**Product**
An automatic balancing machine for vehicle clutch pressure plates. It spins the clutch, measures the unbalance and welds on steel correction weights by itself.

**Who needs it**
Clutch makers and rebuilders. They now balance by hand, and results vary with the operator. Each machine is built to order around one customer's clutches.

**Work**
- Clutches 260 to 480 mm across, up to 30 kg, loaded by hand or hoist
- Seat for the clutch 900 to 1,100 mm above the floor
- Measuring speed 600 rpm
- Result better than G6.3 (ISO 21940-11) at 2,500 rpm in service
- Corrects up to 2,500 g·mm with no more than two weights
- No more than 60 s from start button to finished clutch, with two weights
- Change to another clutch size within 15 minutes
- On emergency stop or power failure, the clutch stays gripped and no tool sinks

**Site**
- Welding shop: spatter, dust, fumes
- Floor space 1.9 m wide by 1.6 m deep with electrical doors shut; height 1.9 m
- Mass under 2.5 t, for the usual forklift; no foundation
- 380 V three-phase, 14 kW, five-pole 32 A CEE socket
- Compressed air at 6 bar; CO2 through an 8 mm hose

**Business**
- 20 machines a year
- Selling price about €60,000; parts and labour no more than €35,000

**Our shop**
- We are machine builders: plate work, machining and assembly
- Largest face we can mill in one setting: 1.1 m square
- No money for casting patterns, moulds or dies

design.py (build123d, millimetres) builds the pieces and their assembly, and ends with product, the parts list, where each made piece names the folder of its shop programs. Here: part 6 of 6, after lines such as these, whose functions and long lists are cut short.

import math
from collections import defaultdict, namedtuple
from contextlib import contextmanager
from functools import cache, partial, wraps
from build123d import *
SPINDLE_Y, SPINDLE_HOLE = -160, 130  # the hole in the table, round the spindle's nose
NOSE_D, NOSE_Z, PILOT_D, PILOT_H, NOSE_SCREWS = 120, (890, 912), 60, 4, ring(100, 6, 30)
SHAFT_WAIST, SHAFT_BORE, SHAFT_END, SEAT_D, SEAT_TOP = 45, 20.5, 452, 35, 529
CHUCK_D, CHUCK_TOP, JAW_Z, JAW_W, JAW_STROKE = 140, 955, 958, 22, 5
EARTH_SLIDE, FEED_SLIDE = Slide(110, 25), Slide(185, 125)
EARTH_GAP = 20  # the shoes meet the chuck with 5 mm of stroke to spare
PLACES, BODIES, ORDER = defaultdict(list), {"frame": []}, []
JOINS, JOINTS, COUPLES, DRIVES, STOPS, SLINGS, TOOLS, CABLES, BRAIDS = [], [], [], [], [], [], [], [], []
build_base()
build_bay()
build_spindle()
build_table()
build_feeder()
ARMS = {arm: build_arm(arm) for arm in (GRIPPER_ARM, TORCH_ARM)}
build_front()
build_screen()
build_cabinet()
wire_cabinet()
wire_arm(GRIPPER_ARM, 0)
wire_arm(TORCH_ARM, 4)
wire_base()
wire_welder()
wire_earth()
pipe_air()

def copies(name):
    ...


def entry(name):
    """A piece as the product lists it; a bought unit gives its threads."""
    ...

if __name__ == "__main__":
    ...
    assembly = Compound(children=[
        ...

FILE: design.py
        *copies("Spindle rotor"),  # Spindle rotor
        *copies("Y motor"),  # Y motor
        *copies("Y rotor"),  # Y rotor
        *copies("X motor"),  # X motor
        *copies("X rotor"),  # X rotor
        *copies("Z motor"),  # Z motor
        *copies("Z rotor"),  # Z rotor
        *copies("Wrist motor"),  # Wrist motor
        *copies("Wrist rotor"),  # Wrist rotor
        *copies("Nose bearing cup"),  # Nose bearing cup
        *copies("Nose bearing cone"),  # Nose bearing cone
        *copies("Tail bearing cup"),  # Tail bearing cup
        *copies("Tail bearing cone"),  # Tail bearing cone
        *copies("Fixed bearing outer ring"),  # Fixed bearing outer ring
        *copies("Fixed bearing inner ring"),  # Fixed bearing inner ring
        *copies("Free bearing outer ring"),  # Free bearing outer ring
        *copies("Free bearing inner ring"),  # Free bearing inner ring
        *copies("Nose seal"),  # Nose seal
        *copies("Tail seal"),  # Tail seal
        *copies("Spindle nut"),  # Spindle nut
        *copies("Pulley nut"),  # Pulley nut
        *copies("Grease nipple"),  # Grease nipple
        *copies("Encoder ring"),  # Encoder ring
        *copies("Encoder head"),  # Encoder head
        *copies("Motor plug"),  # Motor plug
        *copies("Angled motor plug"),  # Angled motor plug
        *copies("Screw lock nut"),  # Screw lock nut
        *copies("Parallel key"),  # Parallel key
        *copies("Belt"),  # Belt
        *copies("Union rotor"),  # Union rotor
        *copies("Union body"),  # Union body
        *copies("Vibration pickup"),  # Vibration pickup
        *copies("Index switch"),  # Index switch
        *copies("Part sensor"),  # Part sensor
        *copies("Chuck body"),  # Chuck body
        *copies("Master jaw"),  # Master jaw
        *copies("O-ring"),  # O-ring
        *copies("Locating pin"),  # Locating pin
        *copies("Shoulder screw"),  # Shoulder screw
        *copies("Grooved pin"),  # Grooved pin
        *copies("Earth cylinder"),  # Earth cylinder
        *copies("Earth rods"),  # Earth rods
        *copies("Feed cylinder"),  # Feed cylinder
        *copies("Feed rods"),  # Feed rods
        *copies("Throttle"),  # Throttle
        *copies("Cable lug"),  # Cable lug
        *copies("Earth lug"),  # Earth lug
        *copies("Earth stud"),  # Earth stud
        *copies("Lock washer"),  # Lock washer
        *copies("Junction box"),  # Junction box
        *copies("Y rail"),  # Y rail
        *copies("Y runner"),  # Y runner
        *copies("Y ball screw"),  # Y ball screw
        *copies("Y ball nut"),  # Y ball nut
        *copies("X rail"),  # X rail
        *copies("X runner"),  # X runner
        *copies("X ball screw"),  # X ball screw
        *copies("X ball nut"),  # X ball nut
        *copies("Z rail"),  # Z rail
        *copies("Z runner"),  # Z runner
        *copies("Z ball screw"),  # Z ball screw
        *copies("Z ball nut"),  # Z ball nut
        *copies("Large coupling"),  # Large coupling
        *copies("Small coupling"),  # Small coupling
        *copies("Buffer ring"),  # Buffer ring
        *copies("Buffer sleeve"),  # Buffer sleeve
        *copies("Gearhead case"),  # Gearhead case
        *copies("Gearhead output"),  # Gearhead output
        *copies("Gearhead sun"),  # Gearhead sun
        *copies("Gripper body"),  # Gripper body
        *copies("Gripper guide"),  # Gripper guide
        *copies("Gripper jaw"),  # Gripper jaw
        *copies("Torch"),  # Torch
        *copies("Torch boot"),  # Torch boot
        *copies("Star knob"),  # Star knob
        *copies("Wall joint"),  # Wall joint
        *copies("Swing joint"),  # Swing joint
        *copies("Arm elbow"),  # Arm elbow
        *copies("Top coupling"),  # Top coupling
        *copies("Screen flange"),  # Screen flange
        *copies("Clamping lever"),  # Clamping lever
        *copies("Touch panel"),  # Touch panel
        *copies("Display glass"),  # Display glass
        *copies("Hinge fixed leaf"),  # Hinge fixed leaf
        *copies("Hinge moving leaf"),  # Hinge moving leaf
        *copies("Door gasket"),  # Door gasket
        *copies("Lock housing"),  # Lock housing
        *copies("Lock handle"),  # Lock handle
        *copies("Lock ring"),  # Lock ring
        *copies("Lock cam"),  # Lock cam
        *copies("Filter fan"),  # Filter fan
        *copies("Filter mat"),  # Filter mat
        *copies("Outlet filter"),  # Outlet filter
        *copies("Outlet mat"),  # Outlet mat
        *copies("Long DIN rail"),  # Long DIN rail
        *copies("Short DIN rail"),  # Short DIN rail
        *copies("Spacer"),  # Spacer
        *copies("Servo drive"),  # Servo drive
        *copies("Spindle drive"),  # Spindle drive
        *copies("Breaker"),  # Breaker
        *copies("Contactor"),  # Contactor
        *copies("Servo breaker"),  # Servo breaker
        *copies("Control breaker"),  # Control breaker
        *copies("Safety relay"),  # Safety relay
        *copies("PLC"),  # PLC
        *copies("Power supply"),  # Power supply
        *copies("Line filter"),  # Line filter
        *copies("Terminal rail"),  # Terminal rail
        *copies("Standoff"),  # Standoff
        *copies("Mains gland"),  # Mains gland
        *copies("Mains plug"),  # Mains plug
        *copies("Gland nut"),  # Gland nut
        *copies("Clinch nut M4"),  # Clinch nut M4
        *copies("Washer M10"),  # Washer M10
        *copies("Gripper Y chain"),  # Gripper Y chain
        *copies("Gripper X chain"),  # Gripper X chain
        *copies("Gripper Z chain"),  # Gripper Z chain
        *copies("Torch Y chain"),  # Torch Y chain
        *copies("Torch X chain"),  # Torch X chain
        *copies("Torch Z chain"),  # Torch Z chain
        *copies("Cap screw M3x6"),  # Cap screw M3x6
        *copies("Cap screw M3x10"),  # Cap screw M3x10
        *copies("Cap screw M3x20"),  # Cap screw M3x20
        *copies("Cap screw M3x25"),  # Cap screw M3x25
        *copies("Cap screw M4x8"),  # Cap screw M4x8
        *copies("Cap screw M4x10"),  # Cap screw M4x10
        *copies("Cap screw M4x12"),  # Cap screw M4x12
        *copies("Cap screw M4x14"),  # Cap screw M4x14
        *copies("Cap screw M4x16"),  # Cap screw M4x16
        *copies("Cap screw M4x20"),  # Cap screw M4x20
        *copies("Cap screw M4x25"),  # Cap screw M4x25
        *copies("Cap screw M4x30"),  # Cap screw M4x30
        *copies("Cap screw M5x12"),  # Cap screw M5x12
        *copies("Cap screw M5x16"),  # Cap screw M5x16
        *copies("Cap screw M5x20"),  # Cap screw M5x20
        *copies("Cap screw M5x25"),  # Cap screw M5x25
        *copies("Cap screw M5x30"),  # Cap screw M5x30
        *copies("Cap screw M5x35"),  # Cap screw M5x35
        *copies("Cap screw M5x50"),  # Cap screw M5x50
        *copies("Cap screw M6x10"),  # Cap screw M6x10
        *copies("Cap screw M6x12"),  # Cap screw M6x12
        *copies("Cap screw M6x16"),  # Cap screw M6x16
        *copies("Cap screw M6x20"),  # Cap screw M6x20
        *copies("Cap screw M6x50"),  # Cap screw M6x50
        *copies("Cap screw M8x12"),  # Cap screw M8x12
        *copies("Cap screw M8x16"),  # Cap screw M8x16
        *copies("Cap screw M8x20"),  # Cap screw M8x20
        *copies("Cap screw M8x25"),  # Cap screw M8x25
        *copies("Cap screw M8x30"),  # Cap screw M8x30
        *copies("Cap screw M8x50"),  # Cap screw M8x50
        *copies("Cap screw M8x70"),  # Cap screw M8x70
        *copies("Cap screw M10x25"),  # Cap screw M10x25
        *copies("Cap screw M10x30"),  # Cap screw M10x30
        *copies("Cap screw M12x25"),  # Cap screw M12x25
        *copies("Cap screw M12x30"),  # Cap screw M12x30
        *copies("Cap screw M12x35"),  # Cap screw M12x35
        *copies("Cap screw M12x45"),  # Cap screw M12x45
        *copies("Button screw M3x6"),  # Button screw M3x6
        *copies("Button screw M3x8"),  # Button screw M3x8
        *copies("Button screw M4x5"),  # Button screw M4x5
        *copies("Button screw M4x6"),  # Button screw M4x6
        *copies("Button screw M4x10"),  # Button screw M4x10
        *copies("Button screw M5x6"),  # Button screw M5x6
        *copies("Button screw M5x12"),  # Button screw M5x12
        *copies("Button screw M6x12"),  # Button screw M6x12
        *copies("Button screw M6x16"),  # Button screw M6x16
        *copies("Set screw M6x12"),  # Set screw M6x12
        *copies("Set screw M8x8"),  # Set screw M8x8
        *copies("Set screw M8x12"),  # Set screw M8x12
        *copies("Set screw M8x16"),  # Set screw M8x16
        *copies("Set screw M8x25"),  # Set screw M8x25
        *copies("Set screw M8x40"),  # Set screw M8x40
        *copies("Sunk screw M4x12"),  # Sunk screw M4x12
        *copies("Sunk screw M4x14"),  # Sunk screw M4x14
        *copies("Sunk screw M4x20"),  # Sunk screw M4x20
        *copies("Sunk screw M5x20"),  # Sunk screw M5x20
        *copies("Sunk screw M5x25"),  # Sunk screw M5x25
        *copies("Sunk screw M8x25"),  # Sunk screw M8x25
        *copies("Sunk screw M12x60"),  # Sunk screw M12x60
        *copies("Dowel 5x16"),  # Dowel 5x16
        *copies("Dowel 5x20"),  # Dowel 5x20
        *copies("Dowel 8x24"),  # Dowel 8x24
        *copies("Dowel 10x40"),  # Dowel 10x40
        *copies("Nut M4"),  # Nut M4
        *copies("Nut M6"),  # Nut M6
        *copies("Nut M8"),  # Nut M8
        *copies("Nut M16"),  # Nut M16
    ])

    product = {
        "name": "Clutch balancing machine with welding arms",
        "yearly": 20,
        "pieces": {name: entry(name) for name in PLACES},
        "bodies": BODIES,
        "joins": JOINS,
        "joints": JOINTS,
        "stops": STOPS,
        "couples": COUPLES,
        "slings": SLINGS,
        "drives": DRIVES,
        "tools": TOOLS,
        # 380 V three-phase, 32 A: plug, terminal row, isolator, filter, contactor. Behind the contactor stand a C16 breaker for the welder (15 A),
        # a C16 for the spindle drive (28 A peak) and a three-pole D16 for the servo drives: 220 V from phase to neutral, three, three and two on a phase, each phase
        # with its own feed; 700 W and 5.5 A rated, 17 A in a hard start at most on one phase.
        # Each servo drive has one 6 mm cable and a keyed plug to its motor, with power, earth, encoder and, for Z and wrists, the brake. The spindle drive has two to its
        # motor and one to the ring encoder on the spindle, by which it indexes, whatever the belt creeps.
        # 24 V, 5 A, from the power supply, whose C4 breaker lies before the contactor: PLC, safety relay, measuring board, touch panel, fan, brakes and switches.
        # The five valves and the dump valve have their 24 V through the safety relay, and the chuck's valve also through the spindle drive's standstill contact.
        # The stop button opens both channels of the safety relay: the dump valve vents all cylinders, while its springs keep the chuck shut; the drives brake to a halt,
        # then the delayed contacts take the torque off, set the brakes and drop the contactor, which also cuts the welder. All units behind the door are finger-safe, IP20.
        # Pickup and index switch go to the measuring board; to the PLC go the buttons, the gripper's switches, the pressure switch and, through the junction box, the
        # cylinders' switches and the part sensor. The spindle starts only with the chuck's line vented and a clutch lying down on the jaws.
        # The welder (250 A) feeds the torch through the wire feeder, which also opens the gas valve; the current returns through the top jaws, their braids, the chuck's
        # body and the two copper shoes, past the slideways and the bearings.
        "cables": CABLES,
        "order": ORDER,
        # Each pair is screwed together and squared first; then its pin holes are drilled and reamed through both pieces
        "tolerances": {"together": [["Left wall", "Anchor block"], ["Sway block", "Spindle housing"], ["Table", "Left wall"], ["Table", "Right wall"],
                                    ["Table", "Pedestal foot"], ["Pedestal top", "Y body"]]},
        "show": [
            {"move": {"jaw 1": JAW_STROKE, "jaw 2": JAW_STROKE, "jaw 3": JAW_STROKE, "torch Y": 150, "torch Z": -17}, "seconds": 0.5},
            {"move": {"jaw 1": 2.5, "jaw 2": 2.5, "jaw 3": 2.5}, "seconds": 0.2},
            {"move": {"spindle": 1140, "feeder": FEED_SLIDE.stroke, "gripper X": 176, "gripper wrist": 45}, "seconds": 1.2},
            {"move": {"gripper wrist": 0}, "seconds": 0.4},
            {"move": {"gripper Y": -326, "gripper Z": -20}, "seconds": 0.9},
            {"move": {"gripper X": 54}, "seconds": 0.4},
            {"move": {"gripper Z": 62}, "seconds": 0.5},
            {"move": {"rear finger": 3.2, "front finger": 3.2}, "seconds": 0.2},
            {"move": {"gripper Z": -20}, "seconds": 0.5},
            {"move": {"gripper X": 144, "feeder": 0}, "seconds": 0.7},
            {"move": {"gripper Y": -226, "torch wrist": -86, "left earth": EARTH_GAP, "right earth": EARTH_GAP}, "seconds": 0.7},
            {"move": {"gripper Z": 16, "torch X": -31}, "seconds": 0.3},
            {"move": {"torch Y": 58}, "seconds": 0.3},
            {"move": {"torch Z": 12}, "seconds": 0.2},
            {"light": True, "seconds": 0.5},
            {"move": {"rear finger": 0, "front finger": 0, "torch Z": -17}, "seconds": 0.2},
            {"move": {"gripper Z": -20, "torch Y": 150, "left earth": 0, "right earth": 0}, "seconds": 0.3},
            {"move": {"gripper Y": 0}, "seconds": 0.6},
        ],
        "spec": {
            "grams": 2000000, "volts": 380, "watts": 14000,
            "loads": [{"on": "Chuck body-1", "newtons": 300, "way": [0, 0, -1]}],
            "flows": [{"of": "air", "bar": 6, "in": [0, SPINDLE_Y, SHAFT_END - 10], "out": [0, SPINDLE_Y, NOSE_Z[1] + PILOT_H + 6], "bore": 4}],
        },
    }
